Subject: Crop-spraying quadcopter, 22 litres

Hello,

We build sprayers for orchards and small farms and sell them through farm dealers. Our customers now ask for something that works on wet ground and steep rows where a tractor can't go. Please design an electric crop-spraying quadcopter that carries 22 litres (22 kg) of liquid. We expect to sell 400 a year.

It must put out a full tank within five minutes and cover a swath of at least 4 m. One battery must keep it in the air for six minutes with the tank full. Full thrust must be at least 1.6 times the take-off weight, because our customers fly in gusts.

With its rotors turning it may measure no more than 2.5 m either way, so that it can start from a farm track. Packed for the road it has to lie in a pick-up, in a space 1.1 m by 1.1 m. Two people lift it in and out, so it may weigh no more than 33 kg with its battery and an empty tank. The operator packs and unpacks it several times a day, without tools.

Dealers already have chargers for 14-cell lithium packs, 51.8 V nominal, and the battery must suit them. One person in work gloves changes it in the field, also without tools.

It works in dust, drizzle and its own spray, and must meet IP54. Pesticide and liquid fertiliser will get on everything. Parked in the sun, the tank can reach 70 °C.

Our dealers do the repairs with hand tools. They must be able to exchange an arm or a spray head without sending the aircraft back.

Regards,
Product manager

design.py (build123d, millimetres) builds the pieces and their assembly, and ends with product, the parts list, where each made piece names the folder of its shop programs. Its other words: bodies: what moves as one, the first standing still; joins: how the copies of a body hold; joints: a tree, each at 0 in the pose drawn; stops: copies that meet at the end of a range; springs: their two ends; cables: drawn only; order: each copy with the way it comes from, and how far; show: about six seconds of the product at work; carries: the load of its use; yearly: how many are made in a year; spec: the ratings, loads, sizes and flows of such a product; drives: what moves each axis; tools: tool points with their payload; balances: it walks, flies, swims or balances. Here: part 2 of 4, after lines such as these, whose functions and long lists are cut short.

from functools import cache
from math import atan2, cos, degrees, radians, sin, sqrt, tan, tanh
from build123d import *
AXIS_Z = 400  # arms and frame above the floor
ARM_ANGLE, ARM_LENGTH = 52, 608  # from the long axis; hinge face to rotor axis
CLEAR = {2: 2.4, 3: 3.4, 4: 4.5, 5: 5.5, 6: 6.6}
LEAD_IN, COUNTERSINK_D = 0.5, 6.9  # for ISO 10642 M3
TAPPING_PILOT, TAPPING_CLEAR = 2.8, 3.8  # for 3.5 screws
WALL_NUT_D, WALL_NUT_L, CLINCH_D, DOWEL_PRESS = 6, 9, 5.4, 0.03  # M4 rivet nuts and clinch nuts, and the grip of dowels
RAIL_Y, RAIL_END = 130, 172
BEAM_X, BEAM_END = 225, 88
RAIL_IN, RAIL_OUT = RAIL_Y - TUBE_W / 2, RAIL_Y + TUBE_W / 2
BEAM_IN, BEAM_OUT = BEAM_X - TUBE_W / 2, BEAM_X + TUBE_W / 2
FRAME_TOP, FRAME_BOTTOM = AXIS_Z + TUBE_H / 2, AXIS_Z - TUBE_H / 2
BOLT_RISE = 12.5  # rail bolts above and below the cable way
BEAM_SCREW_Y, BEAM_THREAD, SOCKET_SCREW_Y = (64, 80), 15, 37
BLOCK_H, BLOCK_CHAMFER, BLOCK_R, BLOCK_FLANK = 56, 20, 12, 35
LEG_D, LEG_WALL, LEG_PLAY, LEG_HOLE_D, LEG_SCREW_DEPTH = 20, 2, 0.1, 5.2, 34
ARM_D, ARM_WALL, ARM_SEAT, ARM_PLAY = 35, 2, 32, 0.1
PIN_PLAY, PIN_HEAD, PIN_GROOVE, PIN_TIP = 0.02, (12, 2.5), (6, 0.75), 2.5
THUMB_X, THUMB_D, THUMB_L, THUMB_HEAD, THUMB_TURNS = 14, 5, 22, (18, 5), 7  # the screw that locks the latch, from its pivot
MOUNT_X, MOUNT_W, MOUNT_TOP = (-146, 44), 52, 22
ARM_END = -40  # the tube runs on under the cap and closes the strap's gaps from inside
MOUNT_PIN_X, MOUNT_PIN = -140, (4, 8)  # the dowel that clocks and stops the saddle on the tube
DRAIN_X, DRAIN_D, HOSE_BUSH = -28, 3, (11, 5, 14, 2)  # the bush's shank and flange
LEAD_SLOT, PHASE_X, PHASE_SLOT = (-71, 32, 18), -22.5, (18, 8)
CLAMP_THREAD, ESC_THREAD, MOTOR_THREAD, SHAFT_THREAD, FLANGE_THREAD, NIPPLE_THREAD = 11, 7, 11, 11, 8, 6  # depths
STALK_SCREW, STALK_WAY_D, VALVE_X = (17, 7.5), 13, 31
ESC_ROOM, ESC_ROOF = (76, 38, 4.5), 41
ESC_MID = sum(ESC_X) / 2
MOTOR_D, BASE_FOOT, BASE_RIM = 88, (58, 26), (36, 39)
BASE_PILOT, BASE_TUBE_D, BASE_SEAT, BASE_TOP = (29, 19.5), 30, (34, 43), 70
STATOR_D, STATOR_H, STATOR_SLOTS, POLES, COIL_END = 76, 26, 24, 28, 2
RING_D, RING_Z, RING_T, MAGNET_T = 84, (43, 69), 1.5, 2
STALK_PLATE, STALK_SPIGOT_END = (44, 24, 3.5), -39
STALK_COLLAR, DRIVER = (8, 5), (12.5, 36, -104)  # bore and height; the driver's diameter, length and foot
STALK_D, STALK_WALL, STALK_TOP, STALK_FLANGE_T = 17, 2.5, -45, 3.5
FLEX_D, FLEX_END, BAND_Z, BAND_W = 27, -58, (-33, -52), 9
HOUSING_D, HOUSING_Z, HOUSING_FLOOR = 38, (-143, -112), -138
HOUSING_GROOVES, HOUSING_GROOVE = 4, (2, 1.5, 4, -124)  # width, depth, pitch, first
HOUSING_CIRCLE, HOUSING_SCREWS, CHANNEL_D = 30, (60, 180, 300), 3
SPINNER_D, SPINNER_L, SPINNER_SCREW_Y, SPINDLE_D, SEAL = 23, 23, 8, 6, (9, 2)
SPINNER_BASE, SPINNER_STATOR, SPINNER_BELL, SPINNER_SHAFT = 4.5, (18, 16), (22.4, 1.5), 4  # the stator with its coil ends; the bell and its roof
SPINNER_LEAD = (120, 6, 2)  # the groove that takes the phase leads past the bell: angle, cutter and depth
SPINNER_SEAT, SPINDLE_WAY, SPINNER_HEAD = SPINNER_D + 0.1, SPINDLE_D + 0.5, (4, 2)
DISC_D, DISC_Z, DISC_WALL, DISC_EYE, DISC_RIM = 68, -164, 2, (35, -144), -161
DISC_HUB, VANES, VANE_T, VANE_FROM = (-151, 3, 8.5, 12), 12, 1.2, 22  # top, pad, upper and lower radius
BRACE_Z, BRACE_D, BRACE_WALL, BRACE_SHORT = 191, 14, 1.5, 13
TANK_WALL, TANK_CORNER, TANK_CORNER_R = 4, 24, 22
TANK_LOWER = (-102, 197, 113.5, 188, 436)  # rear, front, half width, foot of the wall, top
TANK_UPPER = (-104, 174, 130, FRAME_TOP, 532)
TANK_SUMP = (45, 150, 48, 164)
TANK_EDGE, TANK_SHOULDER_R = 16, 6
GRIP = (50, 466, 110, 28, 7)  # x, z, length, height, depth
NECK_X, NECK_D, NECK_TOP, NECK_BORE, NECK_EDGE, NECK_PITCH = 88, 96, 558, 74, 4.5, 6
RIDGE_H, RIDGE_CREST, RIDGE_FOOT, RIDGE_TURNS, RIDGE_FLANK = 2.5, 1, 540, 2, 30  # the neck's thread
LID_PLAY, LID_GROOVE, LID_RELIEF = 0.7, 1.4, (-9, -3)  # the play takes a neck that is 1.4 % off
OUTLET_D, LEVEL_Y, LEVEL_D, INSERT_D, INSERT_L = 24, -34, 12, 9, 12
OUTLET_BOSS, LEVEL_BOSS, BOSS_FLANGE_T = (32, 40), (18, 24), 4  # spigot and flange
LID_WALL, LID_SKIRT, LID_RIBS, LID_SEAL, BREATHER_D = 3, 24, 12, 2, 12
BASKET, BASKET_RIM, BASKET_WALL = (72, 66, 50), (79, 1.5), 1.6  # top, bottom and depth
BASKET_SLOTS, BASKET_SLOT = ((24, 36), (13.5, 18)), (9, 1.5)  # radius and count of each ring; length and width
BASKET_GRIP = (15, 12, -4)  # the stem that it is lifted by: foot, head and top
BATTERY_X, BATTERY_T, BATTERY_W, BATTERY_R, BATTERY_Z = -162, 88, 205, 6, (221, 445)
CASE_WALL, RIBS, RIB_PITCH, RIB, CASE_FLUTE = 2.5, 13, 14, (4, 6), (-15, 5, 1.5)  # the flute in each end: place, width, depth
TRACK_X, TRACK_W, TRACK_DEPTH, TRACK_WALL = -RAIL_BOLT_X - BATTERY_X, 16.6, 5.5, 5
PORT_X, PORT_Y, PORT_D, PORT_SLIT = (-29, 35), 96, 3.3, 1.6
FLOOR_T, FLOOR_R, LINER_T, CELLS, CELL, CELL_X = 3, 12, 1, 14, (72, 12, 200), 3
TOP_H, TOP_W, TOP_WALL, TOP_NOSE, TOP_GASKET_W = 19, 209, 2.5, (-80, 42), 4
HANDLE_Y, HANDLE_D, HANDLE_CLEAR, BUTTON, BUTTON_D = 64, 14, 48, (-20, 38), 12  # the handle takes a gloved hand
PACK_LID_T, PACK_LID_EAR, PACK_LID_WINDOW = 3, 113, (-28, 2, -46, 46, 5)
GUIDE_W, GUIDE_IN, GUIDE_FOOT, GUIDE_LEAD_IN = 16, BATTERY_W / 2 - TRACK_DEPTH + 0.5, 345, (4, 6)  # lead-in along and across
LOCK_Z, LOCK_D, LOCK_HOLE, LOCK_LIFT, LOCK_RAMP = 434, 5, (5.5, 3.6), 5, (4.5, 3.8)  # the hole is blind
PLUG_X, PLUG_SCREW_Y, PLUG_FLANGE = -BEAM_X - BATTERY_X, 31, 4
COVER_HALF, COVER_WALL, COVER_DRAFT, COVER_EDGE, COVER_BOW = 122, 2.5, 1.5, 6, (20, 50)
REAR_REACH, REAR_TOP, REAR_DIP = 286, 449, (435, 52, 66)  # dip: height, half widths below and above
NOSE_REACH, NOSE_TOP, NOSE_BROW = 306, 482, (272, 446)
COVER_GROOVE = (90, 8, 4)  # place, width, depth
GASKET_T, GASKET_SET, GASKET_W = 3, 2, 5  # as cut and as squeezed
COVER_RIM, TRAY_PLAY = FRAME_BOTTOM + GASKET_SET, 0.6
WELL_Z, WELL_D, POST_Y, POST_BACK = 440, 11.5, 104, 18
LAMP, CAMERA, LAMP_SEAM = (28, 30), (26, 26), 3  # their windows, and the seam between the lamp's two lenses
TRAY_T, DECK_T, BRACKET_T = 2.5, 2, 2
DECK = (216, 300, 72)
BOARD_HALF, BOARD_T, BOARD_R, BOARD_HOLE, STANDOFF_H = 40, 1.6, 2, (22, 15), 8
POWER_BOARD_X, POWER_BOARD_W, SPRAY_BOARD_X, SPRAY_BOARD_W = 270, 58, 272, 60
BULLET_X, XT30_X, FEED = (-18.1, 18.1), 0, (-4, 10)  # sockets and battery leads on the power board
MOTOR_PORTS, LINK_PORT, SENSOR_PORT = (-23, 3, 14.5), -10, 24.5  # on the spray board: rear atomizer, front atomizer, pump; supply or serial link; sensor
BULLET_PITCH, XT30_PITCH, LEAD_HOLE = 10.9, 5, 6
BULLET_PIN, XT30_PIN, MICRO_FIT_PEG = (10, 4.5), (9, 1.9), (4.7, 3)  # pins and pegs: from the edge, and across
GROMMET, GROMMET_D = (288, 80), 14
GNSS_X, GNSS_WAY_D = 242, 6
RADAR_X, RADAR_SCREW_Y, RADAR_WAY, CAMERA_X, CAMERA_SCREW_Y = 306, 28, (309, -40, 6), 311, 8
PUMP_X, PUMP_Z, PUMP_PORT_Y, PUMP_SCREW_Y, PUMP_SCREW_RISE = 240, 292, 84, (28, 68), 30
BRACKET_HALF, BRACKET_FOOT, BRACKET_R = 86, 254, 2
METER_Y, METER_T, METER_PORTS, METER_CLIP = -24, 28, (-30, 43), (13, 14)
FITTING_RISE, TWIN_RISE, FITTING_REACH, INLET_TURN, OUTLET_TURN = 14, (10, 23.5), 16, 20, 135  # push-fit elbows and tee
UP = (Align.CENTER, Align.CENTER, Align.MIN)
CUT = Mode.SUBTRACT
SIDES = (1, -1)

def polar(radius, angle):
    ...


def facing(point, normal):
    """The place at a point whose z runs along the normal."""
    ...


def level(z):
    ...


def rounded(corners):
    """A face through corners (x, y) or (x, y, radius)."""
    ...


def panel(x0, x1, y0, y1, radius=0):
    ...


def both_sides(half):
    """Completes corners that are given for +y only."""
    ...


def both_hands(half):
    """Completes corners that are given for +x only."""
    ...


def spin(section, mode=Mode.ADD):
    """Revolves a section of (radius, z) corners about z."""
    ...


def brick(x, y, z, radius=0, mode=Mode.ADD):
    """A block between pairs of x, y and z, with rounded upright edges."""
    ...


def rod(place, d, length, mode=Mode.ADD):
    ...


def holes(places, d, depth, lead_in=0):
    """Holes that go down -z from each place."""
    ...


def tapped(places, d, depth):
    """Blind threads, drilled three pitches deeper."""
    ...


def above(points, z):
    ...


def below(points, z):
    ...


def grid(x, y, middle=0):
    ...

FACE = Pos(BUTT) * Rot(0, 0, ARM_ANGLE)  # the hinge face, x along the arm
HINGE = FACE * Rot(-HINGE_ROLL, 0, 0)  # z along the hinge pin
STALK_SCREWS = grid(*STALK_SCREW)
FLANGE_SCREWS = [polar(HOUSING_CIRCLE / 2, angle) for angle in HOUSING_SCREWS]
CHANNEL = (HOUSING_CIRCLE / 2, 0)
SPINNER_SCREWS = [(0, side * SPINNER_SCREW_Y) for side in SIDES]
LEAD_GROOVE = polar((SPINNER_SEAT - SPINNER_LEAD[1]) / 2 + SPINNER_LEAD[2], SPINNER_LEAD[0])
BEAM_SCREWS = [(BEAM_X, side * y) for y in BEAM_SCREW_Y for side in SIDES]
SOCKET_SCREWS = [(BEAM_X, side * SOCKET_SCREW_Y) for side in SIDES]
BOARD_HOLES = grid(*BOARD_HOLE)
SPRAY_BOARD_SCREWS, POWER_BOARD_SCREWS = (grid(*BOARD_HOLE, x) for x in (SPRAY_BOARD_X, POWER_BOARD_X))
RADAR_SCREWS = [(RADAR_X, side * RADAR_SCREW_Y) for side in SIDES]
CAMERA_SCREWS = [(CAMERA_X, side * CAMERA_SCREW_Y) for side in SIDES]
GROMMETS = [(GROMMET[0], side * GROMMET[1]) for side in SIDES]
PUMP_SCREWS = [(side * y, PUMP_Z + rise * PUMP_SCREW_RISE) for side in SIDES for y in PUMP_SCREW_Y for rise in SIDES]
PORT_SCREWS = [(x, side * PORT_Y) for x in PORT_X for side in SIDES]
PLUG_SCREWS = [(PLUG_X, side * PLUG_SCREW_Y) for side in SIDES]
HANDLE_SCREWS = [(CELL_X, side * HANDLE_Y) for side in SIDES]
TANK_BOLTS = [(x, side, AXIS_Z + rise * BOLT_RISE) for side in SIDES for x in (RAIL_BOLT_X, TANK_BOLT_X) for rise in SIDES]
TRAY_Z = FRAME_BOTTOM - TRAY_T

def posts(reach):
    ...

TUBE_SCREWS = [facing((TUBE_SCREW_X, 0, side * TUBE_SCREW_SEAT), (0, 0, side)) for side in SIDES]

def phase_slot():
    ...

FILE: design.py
# ---------------------------------------------------------------- Atomizer

STALK_PLATE_Z = -MOUNT_TOP - STALK_PLATE[2]
FLANGE_TOP = HOUSING_Z[1] + STALK_FLANGE_T


def make_stalk_plate():
    """Its collar centres it on the mount and lines the lead's way."""
    r, way_r, (bore, height) = STALK_D / 2, STALK_WAY_D / 2, STALK_COLLAR
    with BuildPart() as plate:
        with BuildSketch(level(-MOUNT_TOP)):
            RectangleRounded(*STALK_PLATE[:2], 4)
        extrude(amount=-STALK_PLATE[2], taper=2)
        spin([(0, STALK_PLATE_Z), (r + 0.25, STALK_PLATE_Z), (r, STALK_SPIGOT_END, 1), (0, STALK_SPIGOT_END)])
        spin([(0, -MOUNT_TOP), (way_r - 0.1, -MOUNT_TOP), (way_r - 0.2, height - MOUNT_TOP, 0.6), (0, height - MOUNT_TOP)])
        spin([(0, height - MOUNT_TOP), (bore / 2, height - MOUNT_TOP), (bore / 2 + 0.1, STALK_PLATE_Z + 1, 1), (r - STALK_WALL, STALK_PLATE_Z + 1, 1), (r - STALK_WALL + 0.25, STALK_SPIGOT_END), (0, STALK_SPIGOT_END)], CUT)
        holes(above(STALK_SCREWS, -MOUNT_TOP), CLEAR[3], STALK_PLATE[2])
    return plate.part


def make_flex_sleeve():
    """Lets the stalk give way when it touches the crop."""
    with BuildPart() as sleeve:
        with BuildSketch(level(FLEX_END)):
            Circle(FLEX_D / 2)
            Circle(STALK_D / 2, mode=CUT)
        extrude(amount=STALK_PLATE_Z - FLEX_END)
    return sleeve.part


def make_stalk():
    r, flare, foot = STALK_D / 2, 0.8, HOUSING_Z[1]
    with BuildPart() as stalk:
        spin([(r - STALK_WALL, STALK_TOP), (r, STALK_TOP, 1), (r + flare, FLANGE_TOP, 0.8), (HOUSING_D / 2 - 0.2, FLANGE_TOP, 0.6), (HOUSING_D / 2, foot),
              (SPINNER_D / 2 - 0.05, foot), (SPINNER_D / 2 - 0.1, foot - 2), (r - STALK_WALL + flare + 0.1, foot - 2)])
        holes(above(FLANGE_SCREWS, FLANGE_TOP), CLEAR[3], STALK_FLANGE_T)
        holes(above([CHANNEL], FLANGE_TOP), 5.2, STALK_FLANGE_T)
        with BuildSketch(Plane((*polar(SPINNER_D / 2, SPINNER_LEAD[0]), foot - 2), (*polar(1, SPINNER_LEAD[0]), 0), (0, 0, 1))):  # notch for the phase leads
            Rectangle(SPINNER_D / 2, 5)
        extrude(amount=2, taper=3, mode=CUT)
    return stalk.part


HOUSING_GROOVE_Z = [HOUSING_GROOVE[3] - k * HOUSING_GROOVE[2] for k in range(HOUSING_GROOVES)]


def make_atomizer_housing():
    """The liquid runs down a channel in the wall and cools the motor."""
    foot, top = HOUSING_Z
    width, depth = HOUSING_GROOVE[:2]
    with BuildPart() as housing:
        rod(Pos(0, 0, foot), HOUSING_D, top - foot)
        chamfer(housing.edges().filter_by(GeomType.CIRCLE), LEAD_IN)
        for z in HOUSING_GROOVE_Z:
            spin([(HOUSING_D / 2 - depth, z), (HOUSING_D, z), (HOUSING_D, z - width), (HOUSING_D / 2 - depth, z - width)], CUT)
        holes([Pos(0, 0, top)], SPINNER_SEAT, top - HOUSING_FLOOR, LEAD_IN)
        holes([Pos(0, 0, top)], SPINDLE_WAY, top - foot)
        holes(above([LEAD_GROOVE], top), SPINNER_LEAD[1], top - HOUSING_FLOOR)
        holes(below([(0, 0)], foot), *SEAL)
        holes(above([CHANNEL], top), CHANNEL_D, top - foot)
        tapped(above([CHANNEL], top), 5, NIPPLE_THREAD)
        tapped(above(FLANGE_SCREWS, top), 3, FLANGE_THREAD)
        holes(below(SPINNER_SCREWS, foot), CLEAR[2], HOUSING_FLOOR - foot)
        holes(below(SPINNER_SCREWS, foot), *SPINNER_HEAD)
    return housing.part


CONE_UNDERSIDE = [(DISC_EYE[0] / 2 + 3, DISC_EYE[1] - 7), (DISC_D / 2 - 1.5, DISC_RIM)]


def make_disc_cone():
    eye, top = DISC_EYE[0] / 2, DISC_EYE[1]
    (knee_r, knee_z), lip = CONE_UNDERSIDE
    with BuildPart() as cone:
        spin([(eye, top), (eye + DISC_WALL, top, 0.5), (knee_r + 1.6, knee_z + 1.3, 4), (DISC_D / 2, DISC_RIM + 1.4, 0.5), (DISC_D / 2, DISC_RIM), lip, (knee_r, knee_z, 5)])
    return cone.part


SPINDLE_FLAT = 1.5


def make_disc_plate():
    """Its vanes are welded under the cone and fling the liquid out of the slit at the rim."""
    top, pad, neck, foot = DISC_HUB
    face = DISC_Z + DISC_WALL
    with BuildPart() as plate:
        with BuildSketch(level(face)):
            with PolarLocations((VANE_FROM + DISC_D / 2 - 2) / 2, VANES):
                Rectangle(DISC_D / 2 - 2 - VANE_FROM, VANE_T + 0.3)
        extrude(amount=12, taper=1)
        spin([*CONE_UNDERSIDE, (DISC_D / 2, DISC_RIM), (DISC_D / 2, DISC_EYE[1]), (CONE_UNDERSIDE[0][0], DISC_EYE[1])], CUT)
        spin([(0, top), (neck, top, 1), (foot, face, 2), (DISC_D / 2, face), (DISC_D / 2, DISC_Z), (foot - 1.5, DISC_Z, 2), (neck - 1.5, top - pad, 0.5), (0, top - pad)])
        with BuildSketch(level(top)):
            Circle(2.05)
            add(panel(SPINDLE_FLAT + 0.05, 3, -3, 3), mode=CUT)
        extrude(amount=-pad, mode=CUT)
    return plate.part


# ---------------------------------------------------------------- Tank

def tank_plan(rear, front, half, cut=TANK_CORNER):
    return rounded(both_sides([(x, y, TANK_CORNER_R) for x, y in ((front, half - cut), (front - cut, half), (rear + cut, half), (rear, half - cut))]))


@cache
def tank_body():
    """The tank's outside. The shoulders rest on the rails; the floor falls to a sump."""
    *lower, foot, top = TANK_LOWER
    *upper, shoulder, crown = TANK_UPPER
    *sump, bottom = TANK_SUMP
    at = lambda part, z: [e for e in part.edges() if abs(e.bounding_box().min.Z - z) + abs(e.bounding_box().max.Z - z) < 0.01]
    with BuildPart() as belly:
        loft([level(bottom) * tank_plan(*sump, 16), level(foot) * tank_plan(*lower), level(top) * tank_plan(*lower)], ruled=True)
        fillet(at(belly, foot) + at(belly, top), TANK_EDGE)
    with BuildPart() as body:
        extrude(level(shoulder) * tank_plan(*upper), crown - shoulder)
        fillet(at(body, crown), TANK_EDGE)
        fillet(at(body, shoulder), TANK_SHOULDER_R)
        x, z, length, height, depth = GRIP
        for side in SIDES:
            with BuildSketch(Plane((x, side * (upper[2] - depth), z), (1, 0, 0), (0, side, 0))):
                RectangleRounded(length - 2 * depth, height - 2 * depth, 6)
            extrude(amount=depth + 1, taper=-40, mode=CUT)
        rod(Pos(NECK_X, 0, crown), NECK_D, NECK_TOP - crown)
        fillet(at(body, NECK_TOP), NECK_EDGE)
        add(belly.part)
    return body.part


@cache
def tank_room():
    """The wall closes over the mould's pins, which leave a blind pocket for each insert."""
    with BuildPart() as cup:
        spin([(0, 0), (INSERT_D / 2 + TANK_WALL, 0), (INSERT_D / 2 + TANK_WALL, -INSERT_L - TANK_WALL, TANK_WALL), (0, -INSERT_L - TANK_WALL)])
    return tank_body().solid().offset_3d([], -TANK_WALL, kind=Kind.ARC).cut(*(place * cup.part for place in TANK_INSERTS))


TANK_INSERTS = [facing((x, side * TANK_LOWER[2], z), (0, side, 0)) for x, side, z in TANK_BOLTS]
SUMP_Z = TANK_SUMP[3]
OUTLET_SEAT, LEVEL_SEAT = below([(NECK_X, 0), (NECK_X, LEVEL_Y)], SUMP_Z)


def helix(radius, width, foot, turns):
    """The neck's thread form, from its width at its outer radius and its height on +x."""
    depth = RIDGE_H + 0.4
    half = [(radius - depth, width / 2 + depth * tan(radians(RIDGE_FLANK))), (radius, width / 2)]
    half_turn = Solid.sweep(Plane.XZ * rounded(both_sides(half)), Wire(Edge.make_helix(NECK_PITCH, NECK_PITCH / 2, radius)), is_frenet=True)
    return [Pos(0, 0, foot + NECK_PITCH * angle / 360) * Rot(0, 0, angle) * half_turn for angle in range(90, round(360 * turns), 180)]


@cache
def threaded_tank():
    return tank_body().fuse(*(Pos(NECK_X, 0) * part for part in helix(NECK_D / 2 + RIDGE_H, RIDGE_CREST, RIDGE_FOOT, RIDGE_TURNS)))


def make_tank():
    with BuildPart() as tank:
        add(threaded_tank())
        add(tank_room(), mode=CUT)
        holes([Pos(NECK_X, 0, NECK_TOP)], NECK_BORE, 2 * TANK_WALL)
        holes(TANK_INSERTS, INSERT_D, INSERT_L)
        holes([OUTLET_SEAT], OUTLET_BOSS[0], 2 * TANK_WALL)
        holes([LEVEL_SEAT], LEVEL_BOSS[0], 2 * TANK_WALL)
    return tank.part


LID_BORE_R = NECK_D / 2 + LID_PLAY
LID_ROOT_R = LID_BORE_R + RIDGE_H
LID_LIFT = (LID_GROOVE - RIDGE_CREST) / 2 + LID_PLAY * tan(radians(RIDGE_FLANK)) - 0.15  # the gasket presses the lower flanks together
LID_GROOVE_FOOT = RIDGE_FOOT - 2 * NECK_PITCH + LID_LIFT - NECK_TOP - LID_SEAL


def cap_moulding():
    """From the underside of its roof, before its bore is turned."""
    r = LID_ROOT_R + 1.6
    with BuildPart() as cap:
        with BuildSketch(level(-LID_SKIRT)):
            with PolarLocations(r + 1, LID_RIBS):
                RectangleRounded(6, 4, 0.8)
        extrude(amount=LID_SKIRT - 1, taper=1)
        spin([(BREATHER_D / 2, 0), (LID_BORE_R - 0.35, 0), (LID_BORE_R - 0.1, -LID_SKIRT), (r + 0.25, -LID_SKIRT), (r, LID_WALL, 3.5), (BREATHER_D / 2, LID_WALL)])
    return cap.part


def make_tank_cap():
    low, high = LID_RELIEF
    with BuildPart() as cap:
        add(cap_moulding())
        spin([(0, 0), (LID_BORE_R, 0), (LID_BORE_R, high), (LID_ROOT_R + 0.2, high), (LID_ROOT_R + 0.2, low), (LID_BORE_R, low), (LID_BORE_R, -LID_SKIRT), (0, -LID_SKIRT)], CUT)
        add(helix(LID_ROOT_R, LID_GROOVE, LID_GROOVE_FOOT, 4), mode=CUT)
    return cap.part


def basket_room():
    top, bottom, floor = BASKET[0] / 2 - BASKET_WALL, BASKET[1] / 2 - BASKET_WALL, BASKET_WALL - BASKET[2]
    foot, head, crown = BASKET_GRIP
    return [(0, BASKET_RIM[1]), (top, BASKET_RIM[1]), (bottom, floor, 1.5), (foot / 2, floor, 1), (head / 2, crown, 3), (0, crown)]


def make_strainer():
    """From the underside of its rim."""
    top, bottom, depth = BASKET[0] / 2, BASKET[1] / 2, BASKET[2]
    rim, thick = BASKET_RIM[0] / 2, BASKET_RIM[1]
    stem = [(0, BASKET_GRIP[2] - BASKET_WALL), (BASKET_GRIP[1] / 2 - BASKET_WALL, BASKET_GRIP[2] - BASKET_WALL, 1.5), (BASKET_GRIP[0] / 2 - BASKET_WALL, -depth, 2.5)]
    with BuildPart() as basket:
        spin([*stem, (bottom, -depth, 3), (top, 0), (rim, 0), (rim, thick), *basket_room()[1:]])
        with BuildSketch(level(-depth)):
            for radius, count in BASKET_SLOTS:
                with PolarLocations(radius, count):
                    Rectangle(*BASKET_SLOT)
        extrude(amount=BASKET_WALL, mode=CUT)
    return basket.part


# ---------------------------------------------------------------- Battery

def tracked(rear, front, half, radius, width, floor, rear_radius=None):
    """An outline with a guide track in each end."""
    a, b = TRACK_X + width / 2, TRACK_X - width / 2
    return rounded(both_sides([(front, half, radius), (a, half, 1), (a, floor, 0.5), (b, floor, 0.5), (b, half, 1), (rear, half, rear_radius or radius)]))


def case_section():
    """Tracks and screw ports end level with each other, behind the cells' pads."""
    rear, front, half = RIB[1] - BATTERY_T / 2, BATTERY_T / 2, BATTERY_W / 2
    floor, port, (flute_x, flute_w, flute_depth) = half - TRACK_DEPTH, PORT_D + 4.4, CASE_FLUTE
    with BuildSketch() as section:
        add(tracked(rear, front, half, BATTERY_R, TRACK_W, floor))
        with Locations((rear, 0)):
            with GridLocations(0, RIB_PITCH, 1, RIBS):
                RectangleRounded(2 * RIB[1], RIB[0], 1)
        add(tracked(rear + CASE_WALL, front - CASE_WALL, half - CASE_WALL, BATTERY_R - CASE_WALL, TRACK_W + 2 * CASE_WALL, floor - TRACK_WALL), mode=CUT)
        for side in SIDES:
            with Locations((flute_x, side * (half - CASE_WALL))):
                RectangleRounded(flute_w + 2 * CASE_WALL, 2 * flute_depth, 1)
            with Locations((flute_x, side * half)):
                RectangleRounded(flute_w, 2 * flute_depth, 1, mode=CUT)
        for x, y in PORT_SCREWS:  # screw ports on webs from the end walls
            out = 1 if y > 0 else -1
            with Locations((x, y + out * 2.5)):
                Rectangle(2 * CASE_WALL, 5)
            with Locations((x, y)):
                Circle(port / 2)
                Circle(PORT_D / 2, mode=CUT)
            with Locations((x, y - out * 2.5)):
                Rectangle(PORT_SLIT, 5, mode=CUT)
    return section.sketch


LOCK_SEAT = facing((TRACK_X, BATTERY_W / 2 - TRACK_DEPTH, LOCK_Z), (0, 1, 0))


def make_battery_case():
    with BuildPart() as case:
        extrude(level(BATTERY_Z[0]) * case_section(), BATTERY_Z[1] - BATTERY_Z[0])
        holes([LOCK_SEAT], *LOCK_HOLE)
    return case.part


def make_battery_floor():
    with BuildPart() as floor:
        extrude(tracked(-BATTERY_T / 2, BATTERY_T / 2, BATTERY_W / 2, BATTERY_R, TRACK_W + 0.6, BATTERY_W / 2 - TRACK_DEPTH, FLOOR_R), FLOOR_T)
        holes(above(PORT_SCREWS, FLOOR_T), CLEAR[4], FLOOR_T)
    return floor.part


def top_corners(inset=0):
    rear, front, half = inset - BATTERY_T / 2, BATTERY_T / 2 - inset, TOP_W / 2 - inset
    tip, nose, r = TOP_NOSE[0] + inset, TOP_NOSE[1] - inset, BATTERY_R + 1 - inset
    return [(front, half, r), (rear, half, r), (rear, nose, 5 + inset), (tip, nose, r)]


def plug_plan(more=0):
    """The outline of both halves of the battery's connector."""
    (x0, x1), (y0, y1) = SOCKET_BODY
    return panel(x0 - more, x1 + more, y0 - more, y1 + more, 3 + more)


def make_battery_lid():
    """Closes the case and the underside of the top. Its ears rest on the guides."""
    (front, *others), a, b = top_corners(), TRACK_X + GUIDE_W / 2, TRACK_X - GUIDE_W / 2
    with BuildPart() as lid:
        with BuildSketch():
            add(rounded(both_sides([front, (a, TOP_W / 2, 3), (a, PACK_LID_EAR, 3), (b, PACK_LID_EAR, 3), (b, TOP_W / 2, 3), *others])))
            add([panel(*PACK_LID_WINDOW), Pos(PLUG_X, 0) * plug_plan(0.3)], mode=CUT)
        extrude(amount=PACK_LID_T)
        holes(above(PORT_SCREWS, PACK_LID_T), CLEAR[4], PACK_LID_T)
        holes(above(PLUG_SCREWS, PACK_LID_T), TAPPING_CLEAR, PACK_LID_T)
    return lid.part


def make_top_gasket():
    with BuildPart() as frame:
        extrude(rounded(both_sides(top_corners())) - rounded(both_sides(top_corners(TOP_GASKET_W))), GASKET_T)
    return frame.part


def make_plug_gasket():
    """Seals the mated contacts."""
    with BuildPart() as frame:
        extrude(plug_plan() - plug_plan(-2.5), GASKET_T)
    return frame.part


def top_body(inset):
    """From its rim. Its nose covers the plug."""
    with BuildPart() as body:
        extrude(rounded(both_sides(top_corners(inset))), TOP_H - inset, taper=COVER_DRAFT)
        fillet(body.faces().sort_by(Axis.Z)[-1].edges(), 3.5 - inset)
    return body.part


def boss(points, foot, top, d):
    """Drafted bosses that hang from a roof."""
    with Locations(*above(points, foot)):
        Cone(d / 2, d / 2 + (top - foot) * tan(radians(1)), top - foot, align=UP)


def make_battery_top():
    """Its bosses stand on the lid and set the gasket's squeeze."""
    roof, flange = TOP_H - TOP_WALL, PLUG_FLANGE - GASKET_SET
    with BuildPart() as top:
        add(top_body(0))
        add(top_body(TOP_WALL), mode=CUT)
        boss(PORT_SCREWS, -GASKET_SET, roof + 1, 8)
        boss(PLUG_SCREWS, flange, roof + 1, 7)
        with Locations(*above(PORT_SCREWS, -GASKET_SET)):
            Cone(CLEAR[4] / 2 + 0.2, CLEAR[4] / 2, TOP_H + GASKET_SET, align=UP, mode=CUT)
        with Locations(*above(PLUG_SCREWS, flange)):
            Cone(TAPPING_PILOT / 2 + 0.13, TAPPING_PILOT / 2 - 0.13, roof - flange, align=UP, mode=CUT)
        holes(above(HANDLE_SCREWS, TOP_H), CLEAR[5], TOP_WALL)
        holes(above([BUTTON], TOP_H), BUTTON_D + 0.2, TOP_WALL)
    return top.part


GUIDE_BOLTS = [facing((0, RAIL_IN, AXIS_Z + rise * BOLT_RISE), (0, 1, 0)) for rise in SIDES]


def guide_outline():
    """The chamfers lead the battery's track on."""
    return rounded(both_hands([(GUIDE_W / 2, GUIDE_FOOT), (GUIDE_W / 2, BATTERY_Z[1] - 2 * GUIDE_LEAD_IN[0]), (GUIDE_W / 2 - GUIDE_LEAD_IN[0], BATTERY_Z[1])]))


def make_battery_guide():
    top, ramp = BATTERY_Z[1], GUIDE_LEAD_IN[1]
    with BuildPart() as guide:
        extrude(Plane.XZ.offset(-RAIL_IN) * guide_outline(), RAIL_IN - GUIDE_IN)
        extrude(Plane.YZ * rounded([(GUIDE_IN, top - ramp), (GUIDE_IN + ramp, top), (GUIDE_IN, top)]), GUIDE_W, both=True, mode=CUT)
        holes(GUIDE_BOLTS, 5, RAIL_IN - GUIDE_IN)
        holes([facing((0, RAIL_IN, LOCK_Z), (0, 1, 0))], 8, RAIL_IN - GUIDE_IN)
    return guide.part


# ---------------------------------------------------------------- Covers and trays
# Foam seals each cover all round. Sealant stops the lead slots, the grommets and the trays' joints with the blocks; it isn't drawn

BLOCK_TOP = AXIS_Z + BLOCK_H / 2
SOCKET_BODY, SOCKET_LEDGE = ((-11, 7), (-25, 25)), ((-14, 9), (-29, 29))  # of the battery socket, from the beam's middle


def cover_corners(reach, inset=0.0):
    bow, flat = COVER_BOW
    lean = bow / (COVER_HALF - flat)
    back = inset * sqrt(1 + lean ** 2) - inset * lean
    return [(reach + bow - inset, flat - inset * lean / 2, 120 - inset), (reach - back, COVER_HALF - inset, 16 - inset), (BEAM_IN + inset, COVER_HALF - inset, 10 - inset)]

def hood(reach, inset):
    """A cover's outside, or with an inset the room under it."""
    nose, far = reach == NOSE_REACH, reach + 60
    top = (NOSE_TOP if nose else REAR_TOP) - inset
    with BuildPart() as body:
        extrude(level(COVER_RIM) * rounded(both_sides(cover_corners(reach, inset))), top - COVER_RIM + 1, taper=COVER_DRAFT)
        if nose:  # the roof falls to the brow
            knee, brow = NOSE_BROW
            end = reach + COVER_BOW[0] + 1
            roof = Plane.XZ * rounded([(0, top), (knee - inset / 4, top, 60 - inset), (end, brow - inset * 1.1), (end, top + 9), (0, top + 9)])
        else:  # the roof dips under the battery's plug
            dip, narrow, wide = REAR_DIP
            shift = inset * 0.4
            roof = Plane.YZ * rounded(both_hands([(narrow + shift, dip - inset, 8 + inset), (wide + shift, top, 10 - inset), (far, top), (far, top + 9)]))
        extrude(roof, far, both=True, mode=CUT)
        walls = [f for f in body.faces() if abs(f.normal_at().Z) < 0.1]
        crown = [e for f in body.faces() if f.normal_at().Z > 0.3 for e in f.edges() if any(e.is_same(w) for wall in walls for w in wall.edges())]
        fillet(crown, COVER_EDGE - inset)
        y, width, depth = COVER_GROOVE
        floor = reach + COVER_BOW[0] * (COVER_HALF - y) / (COVER_HALF - COVER_BOW[1]) - depth - inset
        for side in SIDES:
            mouth = [(floor, side * y - width / 2 - inset, 1 + inset), (far, side * y - width / 2 - inset - 15), (far, side * y + width / 2 + inset + 15), (floor, side * y + width / 2 + inset, 1 + inset)]
            extrude(level(COVER_RIM) * rounded(mouth), top - COVER_RIM + 1, taper=-COVER_DRAFT, mode=CUT)
    return body.part


def wells(reach):
    return [*posts(reach), *((BEAM_X, side * BEAM_SCREW_Y[1]) for side in SIDES)]


def cover_notches(reach):
    """What is left open at the rim: for the beam, the corner blocks, and the lamp or camera."""

    def notch(x0, x1, y0, y1, top):
        return extrude(level(COVER_RIM - 1) * panel(x0, x1, y0, y1), top - COVER_RIM + 1, taper=0.5)

    draft = lambda z: (z - COVER_RIM + 1) * tan(radians(0.5))  # the gap is that of the squeezed foam at this height
    front, step = BEAM_OUT + GASKET_SET + draft(AXIS_Z + 5), BEAM_END - GASKET_SET - draft(BLOCK_TOP)
    half, height = (CAMERA[0] / 2 + GASKET_SET + draft(AXIS_Z - 5), CAMERA[1] + GASKET_SET) if reach == NOSE_REACH else (LAMP[0] / 2 + 1, LAMP[1])
    with BuildPart() as notches:
        notch(RAIL_END, front, -RAIL_OUT, RAIL_OUT, FRAME_TOP + GASKET_SET)
        for y in ((step, RAIL_OUT), (-RAIL_OUT, -step)):
            notch(RAIL_END, front, *y, BLOCK_TOP + GASKET_SET)
        for side in SIDES:  # bevels where the foam turns up the blocks
            bevel = [(side * (step + y), FRAME_TOP + GASKET_SET + z) for y, z in ((-2, -1), (1, -1), (1, 2))]
            extrude(Plane.YZ.offset(RAIL_END) * rounded(bevel), BEAM_X - RAIL_END, dir=(1, 0, 0))
        notch(reach, reach + 40, -half, half, COVER_RIM + height)
    return notches.part


def cover(reach):
    top = NOSE_TOP if reach == NOSE_REACH else REAR_TOP
    flare = (top - WELL_Z) * tan(radians(COVER_DRAFT))
    with BuildPart() as room:
        add(hood(reach, COVER_WALL))
        with Locations(*above(wells(reach), WELL_Z)):
            Cone(WELL_D / 2 + 2, WELL_D / 2 + 2 + flare, top - WELL_Z, align=UP, mode=CUT)
    with BuildPart() as shell:
        add(hood(reach, 0))
        add(room.part, mode=CUT)
        with Locations(*above(wells(reach), WELL_Z + COVER_WALL)):
            Cone(WELL_D / 2, WELL_D / 2 + flare, top - WELL_Z, align=UP, mode=CUT)
        holes(above(wells(reach), top), CLEAR[5], top - WELL_Z)
        add(cover_notches(reach), mode=CUT)
    return shell.part


def make_nose_cover():
    with BuildPart() as nose:
        add(cover(NOSE_REACH))
        holes([Pos(GNSS_X, 0, NOSE_TOP)], GNSS_WAY_D, 2 * COVER_WALL)
    return nose.part


def make_rear_cover():
    with BuildPart() as rear:
        add(cover(REAR_REACH))
        with BuildSketch(level(REAR_DIP[0])):  # for the battery socket
            with Locations((BEAM_X + 2, 0)):
                RectangleRounded(19.4, 52, 3)
        extrude(amount=-2 * COVER_WALL, mode=CUT)
    return rear.part


def gasket(reach):
    with BuildPart() as strip:
        with BuildSketch():
            add(rounded(both_sides(cover_corners(reach))))
            add(rounded(both_sides(cover_corners(reach, GASKET_W + 2))), mode=CUT)
            add(panel(0, BEAM_OUT, -RAIL_OUT, RAIL_OUT), mode=CUT)
        extrude(amount=GASKET_T)
    return strip.part


def make_nose_gasket():
    return gasket(NOSE_REACH)


def make_rear_gasket():
    return gasket(REAR_REACH)


def make_block_gasket():
    """Lies on a corner block under the cover's rim, and closes the block's window from above."""
    with BuildPart() as pad:
        extrude(rounded([(BEAM_IN, BEAM_END), (BEAM_OUT, BEAM_END), (BEAM_OUT, COVER_HALF), (BEAM_IN, COVER_HALF, 10)]), GASKET_T)
    return pad.part


def make_socket_gasket():
    with BuildPart() as frame:
        with BuildSketch():
            add(panel(*SOCKET_LEDGE[0], *SOCKET_LEDGE[1], 4))
            add(panel(*SOCKET_BODY[0], *SOCKET_BODY[1], 3), mode=CUT)
        extrude(amount=GASKET_T)
    return frame.part


def tray(reach, board_screws, more=()):
    edge, tab = BEAM_OUT + TRAY_PLAY, BEAM_END - TRAY_PLAY
    with BuildPart() as plate:
        with BuildSketch():
            add(rounded(both_sides([*cover_corners(reach)[:2], (edge, COVER_HALF, 2), (edge, tab, 0.5), (BEAM_IN, tab, 2)])))
            for points, d in [(BEAM_SCREWS + posts(reach), CLEAR[5]), (board_screws, 4.2), *more]:
                with Locations(*points):
                    Circle(d / 2, mode=CUT)
        extrude(amount=TRAY_T)
    return plate.part


def make_nose_tray():
    with BuildPart() as plate:
        add(tray(NOSE_REACH, SPRAY_BOARD_SCREWS, [(GROMMETS, GROMMET_D), (RADAR_SCREWS, CLEAR[4]), (CAMERA_SCREWS, CLEAR[3]), ([RADAR_WAY[:2]], RADAR_WAY[2])]))
        holes(below(CAMERA_SCREWS, 0), CLEAR[3], TRAY_T, (COUNTERSINK_D - CLEAR[3]) / 2)
    return plate.part


def make_rear_tray():
    return tray(REAR_REACH, POWER_BOARD_SCREWS)


DECK_SCREWS = [(x, y) for x, y in BEAM_SCREWS if abs(y) == BEAM_SCREW_Y[0]]


def make_deck():
    with BuildPart() as deck:
        with BuildSketch():
            add(panel(DECK[0], DECK[1], -DECK[2], DECK[2], 5))
            for points, d in ((DECK_SCREWS, CLEAR[5]), (SOCKET_SCREWS, CLEAR[4])):
                with Locations(*points):
                    Circle(d / 2, mode=CUT)
        extrude(amount=DECK_T)
    return deck.part


BRACKET_WINDOW = (110, 34, 6, 346)  # width, height, radius, middle


def make_pump_bracket():
    top, face = TRAY_Z, BEAM_IN + BRACKET_T
    with BuildPart() as bracket:
        section = rounded([(BEAM_OUT, top), (BEAM_IN, top, BRACKET_R + BRACKET_T), (BEAM_IN, BRACKET_FOOT), (face, BRACKET_FOOT), (face, top - BRACKET_T, BRACKET_R), (BEAM_OUT, top - BRACKET_T)])
        extrude(Plane.XZ * section, BRACKET_HALF, both=True)
        holes(above(BEAM_SCREWS, top), CLEAR[5], BRACKET_T)
        with BuildSketch(Plane.YZ.offset(BEAM_IN)):
            with Locations(*PUMP_SCREWS):
                Circle(CLINCH_D / 2)
            with Locations((0, BRACKET_WINDOW[3])):
                RectangleRounded(*BRACKET_WINDOW[:3])
        extrude(amount=BRACKET_T, mode=CUT)
    return bracket.part


def board(width, *more):
    with BuildPart() as pcb:
        with BuildSketch():
            RectangleRounded(width, 2 * BOARD_HALF, BOARD_R)
            for points, d in [(BOARD_HOLES, 3.2), *more]:
                with Locations(*points):
                    Circle(d / 2, mode=CUT)
        extrude(amount=BOARD_T)
    return pcb.part


def make_power_board():
    pins = [pin for x in BULLET_X for pin in grid(BULLET_PITCH / 2, BOARD_HALF - BULLET_PIN[0], x)]
    return board(POWER_BOARD_W, (pins, BULLET_PIN[1]), (grid(XT30_PITCH / 2, BOARD_HALF - XT30_PIN[0], XT30_X), XT30_PIN[1]), ([(FEED[0], side * FEED[1]) for side in SIDES], LEAD_HOLE))


def make_spray_board():
    pegs = [(x, side * (BOARD_HALF - MICRO_FIT_PEG[0])) for x in MOTOR_PORTS for side in SIDES]
    return board(SPRAY_BOARD_W, (pegs, MICRO_FIT_PEG[1]), ([(LINK_PORT + side * XT30_PITCH / 2, BOARD_HALF - XT30_PIN[0]) for side in SIDES], XT30_PIN[1]))


# ---------------------------------------------------------------- Bought parts

KEY = {2: 1.5, 3: 2.5, 4: 3, 5: 4, 6: 5}
ACROSS_FLATS = {4: 7, 5: 8, 6: 10}


def hexagon(z, flats, height, mode=Mode.ADD):
    extrude(level(z) * rounded([polar(flats / sqrt(3), 60 * k) for k in range(6)]), height, mode=mode)


def shank(d, length, tip=0.12):
    return [(d / 2, 0), (d / 2, tip * d - length), (d / 2 - tip * d, -length), (0, -length)]


def make_cap_screw(d, length):
    head = {2: 3.8, 3: 5.5, 4: 7, 5: 8.5}[d] / 2
    with BuildPart() as screw:
        spin([(0, d), (head - d / 12, d), (head, 0.9 * d), (head, 0), *shank(d, length)])
        hexagon(0.45 * d, KEY[d], d, CUT)
    return screw.part


def make_button_screw(d, length):
    head, high = {3: 5.7, 4: 7.6, 5: 9.5, 6: 10.5}[d] / 2, 0.55 * d
    with BuildPart() as screw:
        spin([(0, high), (0.62 * head, high, 0.7 * d), (head, 0.2 * high), (head, 0), *shank(d, length)])
        hexagon(0.3 * high, KEY[d] * 0.8, d, CUT)
    return screw.part


def make_sunk_screw(d, length):
    head = 1.12 * d
    with BuildPart() as screw:
        spin([(0, 0), (head, 0), (d / 2, d / 2 - head), *shank(d, length)[1:]])
        hexagon(-0.4 * d, KEY[d] * 0.8, d, CUT)
    return screw.part


def make_tapping_screw(d, length):
    head, high = 0.95 * d, 0.83 * d
    with BuildPart() as screw:
        spin([(0, high), (head, high, 0.4 * d), (head, 0), (d / 2, 0), (d / 2, 0.8 * d - length), (0.1 * d, -length), (0, -length)])
        for x, y in ((0.5, 0.1), (0.1, 0.5)):
            brick((-x * d, x * d), (-y * d, y * d), (high / 2, high), mode=CUT)
    return screw.part


def make_thumb_screw():
    """Tightened on the socket, it drives the hook home and bars the latch from lifting. Its knurl isn't drawn"""
    d, high = THUMB_HEAD
    with BuildPart() as screw:
        spin([(0, high), (d / 2, high, 1), (d / 2, 0, 1), *shank(THUMB_D, THUMB_L)])
    return screw.part


def make_lock_nut(d):
    metal, high = {4: (3.2, 5), 5: (4.7, 6.2), 6: (5.2, 7)}[d]
    with BuildPart() as nut:
        hexagon(0, ACROSS_FLATS[d], metal)
        with Locations((0, 0, metal)):
            Cone(0.47 * ACROSS_FLATS[d], 0.4 * ACROSS_FLATS[d], high - metal, align=UP)
        rod(Location(), d, high, CUT)
    return nut.part


def make_thin_nut(d, flats, height):
    with BuildPart() as nut:
        hexagon(0, flats, height)
        rod(Location(), d, height, CUT)
    return nut.part


def make_dowel(d, length):
    with BuildPart() as dowel:
        rod(Location(), d, length)
        chamfer(dowel.edges().filter_by(GeomType.CIRCLE), d / 10)
    return dowel.part


def make_ring(bore, outside, height):
    """Washers, bushes, bearing rings, seals and standoffs."""
    with BuildPart() as ring:
        rod(Location(), outside, height)
        rod(Location(), bore, height, CUT)
    return ring.part


def make_wall_nut():
    """A countersunk rivet nut, from the face of the tube's wall."""
    r = WALL_NUT_D / 2
    with BuildPart() as nut:
        spin([(2, 0), (r + LEAD_IN, 0), (r, -LEAD_IN), (r, -WALL_NUT_L), (2, -WALL_NUT_L)])
    return nut.part


def make_clinch_nut():
    with BuildPart() as nut:
        spin([(2, -0.9), (CLINCH_D / 2, -0.9), (CLINCH_D / 2, 0), (3.95, 0), (3.95, 2), (2, 2)])
    return nut.part


def make_tape(half, low, high, inside):
    """Foam tape as laid in a U across y: inside two walls and on their floor, or round a body and over its top."""
    t = GASKET_T
    with BuildPart() as tape:
        brick((0, GASKET_W), (-half - t * (not inside), half + t * (not inside)), (low, high + t))
        brick((0, GASKET_W), (t * inside - half, half - t * inside), (low + t, high + t) if inside else (low, high), mode=CUT)
    return tape.part


def make_e_clip():
    with BuildPart() as clip:
        add(make_ring(PIN_GROOVE[0], 12, 0.7))
        extrude(rounded([(0, -2.6), (7, -3.2), (7, 3.2), (0, 2.6)]), 0.7, mode=CUT)
    return clip.part


def make_post(height, stud=0):
    """An M5 hexagon spacer, with a stud or a second thread below."""
    with BuildPart() as post:
        hexagon(0, 8, height)
        holes([Pos(0, 0, height), *([] if stud else below([(0, 0)], 0))], 5, 12)
        if stud:
            rod(Pos(0, 0, -stud), 5, stud)
    return post.part


def make_arm_tube():
    """Stock roll-wrapped carbon tube, supplied cut to length, notched for the controller's leads, and drilled in one jig for its screws and dowel."""
    mount, (x, length, width) = HINGE.inverse() * FACE * Pos(ARM_LENGTH, 0), LEAD_SLOT
    with BuildPart() as tube:
        with BuildSketch(Plane.YZ.offset(ARM_SEAT)):
            Circle(ARM_D / 2)
            Circle(ARM_D / 2 - ARM_WALL, mode=CUT)
        extrude(amount=ARM_LENGTH + ARM_END - ARM_SEAT)
        holes(TUBE_SCREWS, 4.05, 8)
        holes([mount * Pos(MOUNT_PIN_X, 0, MOUNT_TOP)], MOUNT_PIN[0] + 0.05, MOUNT_TOP)
        extrude(mount * panel(x - length / 2, 0, -width / 2, width / 2, 4), MOUNT_TOP, mode=CUT)
    return tube.part


STATOR_Z = BASE_SEAT[1]


def make_stator():
    """A stack of laminations with a coil on each tooth."""
    r = STATOR_D / 2
    with BuildPart() as stator:
        rod(Pos(0, 0, STATOR_Z), 48, STATOR_H)
        with BuildSketch(level(STATOR_Z)):
            add(make_ring(STATOR_D - 3, STATOR_D, 1).faces().sort_by(Axis.Z)[0])
            with PolarLocations(r, STATOR_SLOTS, 180 / STATOR_SLOTS):
                Rectangle(6, 2, mode=CUT)
        extrude(amount=STATOR_H, dir=(0, 0, 1))
        with BuildSketch(*[Plane((*polar(23.5, a), STATOR_Z + STATOR_H / 2), (*polar(1, a + 90), 0), (*polar(1, a), 0)) for a in range(0, 360, 360 // STATOR_SLOTS)]):
            RectangleRounded(5.8, STATOR_H + 2 * COIL_END, 2)
        extrude(amount=r - 24.6)
        rod(Pos(0, 0, STATOR_Z), BASE_TUBE_D, STATOR_H, CUT)
    return stator.part


def make_magnet_ring():
    yoke = RING_D / 2 - RING_T
    with BuildPart() as ring:
        with BuildSketch(level(RING_Z[0])):
            Circle(RING_D / 2)
            Circle(yoke, mode=CUT)
            with PolarLocations(yoke - MAGNET_T / 2 + 0.2, POLES):
                Rectangle(MAGNET_T + 0.4, 7)
        extrude(amount=RING_Z[1] - RING_Z[0])
    return ring.part


def make_lead_sleeve():
    """Lines the phase leads' slot through saddle and base, and takes its shape. Silicone fills it round the leads."""
    with BuildPart() as sleeve:
        with BuildSketch(level(MOUNT_TOP - 4)):
            add(phase_slot())
            offset(amount=-0.8, mode=CUT)
        extrude(amount=BASE_RIM[1] + 5 - MOUNT_TOP)
    return sleeve.part


ESC_UNDERSIDE = 30


def make_speed_controller():
    """A potted board with its power stage against the housing's roof and its capacitors below."""
    with BuildPart() as module:
        brick((ESC_MID - 37, ESC_MID + 37), (-18, 18), (ESC_UNDERSIDE, ESC_ROOF), 4)
        for y in (-11, 0, 11):
            rod(Pos(ESC_MID - 34, y, ESC_UNDERSIDE - 2) * Rot(0, 90, 0), 10, 25)
    return module.part


def make_tip_lamp():
    """From the end of the mount; it plugs the mount's bore."""
    with BuildPart() as lamp:
        spin([(0, -7), (ARM_D / 2 - 0.05, -7), (ARM_D / 2 - 0.05, 0), (20, 0), (20, 3), (17, 3), (15, 10, 6), (0, 10)])
    return lamp.part


def make_hose_band():
    with BuildPart() as band:
        rod(Pos(0, 0, -BAND_W / 2), FLEX_D + 1, BAND_W)
        rod(Pos(-10, FLEX_D / 2 + 3, 0) * Rot(0, 90, 0), 7.5, 18)
        rod(Pos(0, 0, -BAND_W / 2), FLEX_D - 0.6, BAND_W, CUT)
    return band.part


VALVE_Z, VALVE_L, NIPPLE_L, NIPPLE_STUD = -29, 35, 10, 8
STALK_SOCKET_Z, STALK_PLUG_Z = (STALK_PLATE_Z, STALK_COLLAR[1] - MOUNT_TOP + 3), STALK_SPIGOT_END - 6


def make_drip_valve():
    """From its upper mouth. It hangs in the hose under the mount, where both collets can be reached, and opens at 0.5 bar."""
    with BuildPart() as valve:
        spin([(4, 0), (5.5, 0), (5.5, -2), (6.5, -2), (6.5, -19), (5.5, -21), (5.5, 2 - VALVE_L), (4.5, 2 - VALVE_L), (4.5, -VALVE_L), (3, -VALVE_L), (3, 12 - VALVE_L), (2, 12 - VALVE_L), (2, -14), (4, -14)])
    return valve.part


def make_hose_bush():
    """From the underside of the mount: the hose passes it uncut."""
    d, length, flange, thick = HOSE_BUSH
    with BuildPart() as bush:
        spin([(4, length), (d / 2 - LEAD_IN, length), (d / 2 + 0.1, length - 1), (d / 2 + 0.1, 0), (flange / 2, 0), (flange / 2, -thick, 1), (4, -thick)])
    return bush.part


def make_atomizer_socket():
    """Ends the arm's lead, and seals the stalk from the mount."""
    (foot, top), r, seat = STALK_SOCKET_Z, STALK_COLLAR[0] / 2 - 0.03, STALK_COLLAR[1] - MOUNT_TOP
    with BuildPart() as socket:
        spin([(0, top), (5.5, top, 1), (5.5, seat), (r, seat), (r, foot), (3, foot), (3, foot + 6), (0, foot + 6)])
        brick((2.3, 3.2), (-1, 1), (foot, foot + 6))
    return socket.part


def make_atomizer_plug():
    face = STALK_SOCKET_Z[0]
    with BuildPart() as plug:
        spin([(0, face + 5.5), (3.02, face + 5.5, 0.5), (3.02, face), (4.5, face), (4.5, STALK_PLUG_Z + 3), (3, STALK_PLUG_Z), (0, STALK_PLUG_Z)])
        brick((2.2, 3.2), (-1.1, 1.1), (face, face + 6), mode=CUT)
    return plug.part


def make_nipple():
    with BuildPart() as nipple:
        spin([(0, -NIPPLE_STUD), (2.5, -NIPPLE_STUD), (2.5, 3), (2, 3), (2, 6), (2.5, 6), (1.9, NIPPLE_L), (0, NIPPLE_L)])
        extrude(rounded([polar(7 / sqrt(3), 30 + 60 * k) for k in range(6)]), 3)
        holes([Pos(0, 0, NIPPLE_L)], 2.8, NIPPLE_L + NIPPLE_STUD)
    return nipple.part


def make_atomizer_motor():
    """Base and stator of an outrunner. Its stack of 18 x 12 gives the rated 0.045 N m at 7.4 kPa in the air gap."""
    d, height = SPINNER_STATOR
    with BuildPart() as motor:
        rod(Pos(0, 0, HOUSING_FLOOR), SPINNER_D, SPINNER_BASE)
        rod(Pos(0, 0, HOUSING_FLOOR), d, SPINNER_BASE + height)
        rod(Pos(0, 0, HOUSING_FLOOR), SPINNER_SHAFT + 0.06, SPINNER_L, CUT)
        holes(below(SPINNER_SCREWS, HOUSING_FLOOR), 2, SPINNER_BASE - 0.5)
    return motor.part


SPINDLE_END = DISC_HUB[0] - 9.5


def make_atomizer_spindle():
    shoulder, mouth, top = DISC_HUB[0], HOUSING_FLOOR + SPINNER_BASE + 1, HOUSING_FLOOR + SPINNER_L
    bell, magnets = SPINNER_BELL[0] / 2, SPINNER_STATOR[0] / 2 + 0.25
    with BuildPart() as spindle:
        spin([(0, top), (bell, top, 1), (bell, mouth), (magnets, mouth), (magnets, top - SPINNER_BELL[1]), (SPINNER_SHAFT / 2, top - SPINNER_BELL[1]),
              (SPINNER_SHAFT / 2, HOUSING_FLOOR - 0.1), (SPINDLE_D / 2, HOUSING_FLOOR - 0.1), (SPINDLE_D / 2, shoulder), (0, shoulder)])
        rod(Pos(0, 0, SPINDLE_END), 4, shoulder - SPINDLE_END)
        brick((SPINDLE_FLAT, 3), (-3, 3), (SPINDLE_END, shoulder), mode=CUT)
    return spindle.part


def make_tank_insert():
    """From the tank's wall, pressed hot into its pocket. The knurls and the groove that the wall melts into aren't drawn"""
    flange, floor = RAIL_IN - TANK_LOWER[2], 1.5 - INSERT_L
    with BuildPart() as insert:
        spin([(2.5, flange), (6.5, flange), (6.5, 0), (INSERT_D / 2, 0), (INSERT_D / 2, -INSERT_L), (0, -INSERT_L), (0, floor), (2.5, floor)])
    return insert.part


SEAL_T, OUTLET_STUB = 1.6, 12
OUTLET_L, OUTLET_HEAD = SEAL_T + BOSS_FLANGE_T + TANK_WALL, OUTLET_STUB - BOSS_FLANGE_T - SEAL_T


def make_weld_boss(thread, spigot, flange):
    """Spin-welded into the sump from outside, and flush with its floor."""
    with BuildPart() as fitting:
        spin([(thread / 2, BOSS_FLANGE_T), (flange / 2, BOSS_FLANGE_T, 1), (flange / 2, 0), (spigot / 2, 0), (spigot / 2, -TANK_WALL, LEAD_IN), (thread / 2, -TANK_WALL)])
    return fitting.part


def make_outlet():
    """From the face of its head. It unscrews from below with its mesh thimble, which also drains the tank."""
    r, tip = OUTLET_D / 2, -OUTLET_L - 28
    with BuildPart() as outlet:
        hexagon(0, 32, OUTLET_HEAD)
        spin([(0, 0), (r, 0), (r, -OUTLET_L), (r - 1.5, -OUTLET_L), (r - 2, tip, 2), (0, tip)])
        spin([(0, OUTLET_HEAD), (6, OUTLET_HEAD), (6, -4), (r - 3, -6), (r - 3.5, tip + 1.5), (0, tip + 1.5)], CUT)
        with Locations(*[Pos(0, 0, -OUTLET_L - z) * Rot(0, 0, a) * Rot(90, 0, 0) for z in (2.5, 11, 20) for a in (0, 90)]):
            Cylinder(2, 30, mode=CUT)
    return outlet.part


def make_level_switch():
    """From the face of its head; its prism stands just above the sump's floor."""
    r = LEVEL_D / 2
    with BuildPart() as switch:
        hexagon(0, 19, OUTLET_HEAD)
        spin([(0, 0), (r, 0), (r, -OUTLET_L), (r - 1.5, -OUTLET_L), (r - 1.5, -OUTLET_L - 5), (0.5, -OUTLET_L - 9), (0, -OUTLET_L - 9)])
    return switch.part


def make_tube_plug():
    """From the tube's end."""
    bore = LEG_D / 2 - LEG_WALL
    with BuildPart() as plug:
        spin([(0, 2), (LEG_D / 2 - 0.2, 2, 1), (LEG_D / 2 - 0.2, 0), (bore + 0.03, 0), (bore + 0.03, -9), (bore - 1, -10), (bore - 2, -10), (bore - 2, 0), (0, 0)])
    return plug.part


def make_breather():
    with BuildPart() as breather:
        spin([(0, -3), (BREATHER_D / 2 - 0.5, -3), (BREATHER_D / 2 + 0.4, -0.5), (BREATHER_D / 2 + 0.4, 0), (BREATHER_D / 2, 0), (BREATHER_D / 2, LID_WALL), (11, LID_WALL), (11, LID_WALL + 4, 3), (0, LID_WALL + 4)])
    return breather.part


def mouth(z, angle, hose):
    """A push-fit mouth that points outward at that height."""
    rod(Pos(0, 0, z) * Rot(0, 0, angle) * Rot(0, 90, 0), hose + 5, FITTING_REACH - 2)
    rod(Pos(0, 0, z) * Rot(0, 0, angle) * Rot(0, 90, 0), hose + 3, FITTING_REACH)


def make_fitting(thread, hose, mouths):
    """A swivel push-fit elbow or tee, from the face that it is screwed against; mouths are (height, angle)."""
    top = max(z for z, _ in mouths)
    with BuildPart() as fitting:
        rod(Pos(0, 0, -7), thread, 7)
        hexagon(0, thread + 5, 4)
        spin([(0, 4), (hose / 2 + 3, 4), (hose / 2 + 3, top + hose / 2 + 3, 3), (0, top + hose / 2 + 3)])
        for z, angle in mouths:
            mouth(z, angle, hose)
        rod(Pos(0, 0, -7), thread - 4, top + 7, CUT)
        for z, angle in mouths:
            rod(Pos(0, 0, z) * Rot(0, 0, angle) * Rot(0, 90, 0), hose - 1.5, FITTING_REACH, CUT)
    return fitting.part


PUMP_FOOT, PUMP_FOOT_T, PUMP_PORT = BEAM_IN + BRACKET_T - PUMP_X, 8, 30
PUMP_HOLES = [facing((PUMP_FOOT + PUMP_FOOT_T, y, rise * PUMP_SCREW_RISE), (1, 0, 0)) for y in PUMP_SCREW_Y for rise in SIDES]
PUMP_PORTS = [facing((0, PUMP_PORT_Y, side * PUMP_PORT), (0, 0, side)) for side in SIDES]
ACROSS = lambda y: Pos(0, y, 0) * Rot(-90, 0, 0)


def make_pump():
    with BuildPart() as pump:
        brick((PUMP_FOOT, PUMP_FOOT + PUMP_FOOT_T), (22, 74), (-36, 36))
        rod(ACROSS(26), 44, 36)
        with BuildSketch(Plane.XZ.offset(-104)):
            RectangleRounded(50, 50, 10)
        extrude(amount=42)
        rod(ACROSS(104), 34, 5)
        brick((18, 26), (36, 50), (-6, 6), 2)
        for port in PUMP_PORTS:
            rod(port * Pos(0, 0, -8), 18, 8)
        holes(PUMP_PORTS, 10, 9)
        holes(PUMP_HOLES, CLEAR[4], PUMP_FOOT_T)
        rod(ACROSS(26), 8.06, 40, CUT)
    return pump.part


def make_pump_rotor():
    with BuildPart() as rotor:
        rod(ACROSS(5), 38, 20.9)
        rod(ACROSS(25), 8, 40.9)
        with Locations(*[ACROSS(5) * Pos(*polar(12, a)) for a in range(0, 360, 60)]):
            Cylinder(3, 3, align=UP, mode=CUT)
    return rotor.part


METER_THREADS = [facing((-METER_T / 2, side * METER_CLIP[0], METER_CLIP[1]), (-1, 0, 0)) for side in SIDES]
METER_ENDS = [facing((0, 0, z), (0, 0, z)) for z in METER_PORTS]


def make_flow_meter():
    with BuildPart() as meter:
        rod(Pos(-METER_T / 2, 0, 0) * Rot(0, 90, 0), 48, METER_T)
        fillet(meter.faces().sort_by(Axis.X)[-1].edges(), 4)
        rod(Pos(0, 0, METER_PORTS[0]), 19, METER_PORTS[1] - METER_PORTS[0])
        holes(METER_ENDS, 8, METER_PORTS[1] - METER_PORTS[0])
        holes(METER_ENDS[:1], 12, 9)
        holes(METER_ENDS[1:], 10, 9)
        holes(METER_THREADS, 4, 9)
    return meter.part


P_CLIP_T = 1.5


def make_p_clip():
    r = BRACE_D / 2 + P_CLIP_T
    with BuildPart() as clip:
        with BuildSketch(Plane.XZ):
            Circle(r)
            add(panel(r - 2 * P_CLIP_T, r, 0, METER_CLIP[1] + 6))
            Circle(BRACE_D / 2, mode=CUT)
        extrude(amount=6, both=True)
        holes([facing((r, 0, METER_CLIP[1]), (1, 0, 0))], CLEAR[4], 2 * P_CLIP_T)
    return clip.part


def make_grommet():
    r = GROMMET_D / 2
    with BuildPart() as grommet:
        spin([(5, -1.5), (r + 1.2, -1.5, 0.6), (r + 1.2, 0), (r, 0), (r, TRAY_T), (r + 1.2, TRAY_T), (r + 1.2, TRAY_T + 1.5, 0.6), (5, TRAY_T + 1.5)])
    return grommet.part


CELL_TAB = 4
BMS = (56, 164, 9)
LINER, CELL_Z = (CELL[0], CELLS * CELL[1], LINER_T), BATTERY_Z[0] + LINER_T
BMS_Z = CELL_Z + CELL[2] + CELL_TAB


def make_cell():
    with BuildPart() as cell:
        brick((-CELL[0] / 2, CELL[0] / 2), (-CELL[1] / 2, CELL[1] / 2), (0, CELL[2]), 3)
        for x in (-26, 6):
            brick((x, x + 20), (-2, 2), (CELL[2], CELL[2] + CELL_TAB))
    return cell.part


def make_module(length, width, height, radius=3):
    """A sealed case, or a pad."""
    with BuildPart() as case:
        brick((-length / 2, length / 2), (-width / 2, width / 2), (0, height), radius)
        if radius:
            chamfer(case.faces().sort_by(Axis.Z)[-1].edges(), 1)
    return case.part


SOCKET_H, SOCKET_FLANGE, BLADE_DEPTH, PILOT_POST = 18, 4, 12, (19.5, 4, 15)  # the posts: place, diameter, height
LEDGE_Z = REAR_DIP[0] - COVER_WALL - GASKET_SET
PLUG_FACE = FRAME_TOP + SOCKET_H + GASKET_SET - BATTERY_Z[1] - PACK_LID_T
CONTACT, CONTACT_X = (8, 2), sum(SOCKET_BODY[0]) / 2
CONTACTS, PILOT_POSTS = ([(CONTACT_X, side * y) for y in ys for side in SIDES] for ys in ((5, 9.5, 14), PILOT_POST[:1]))
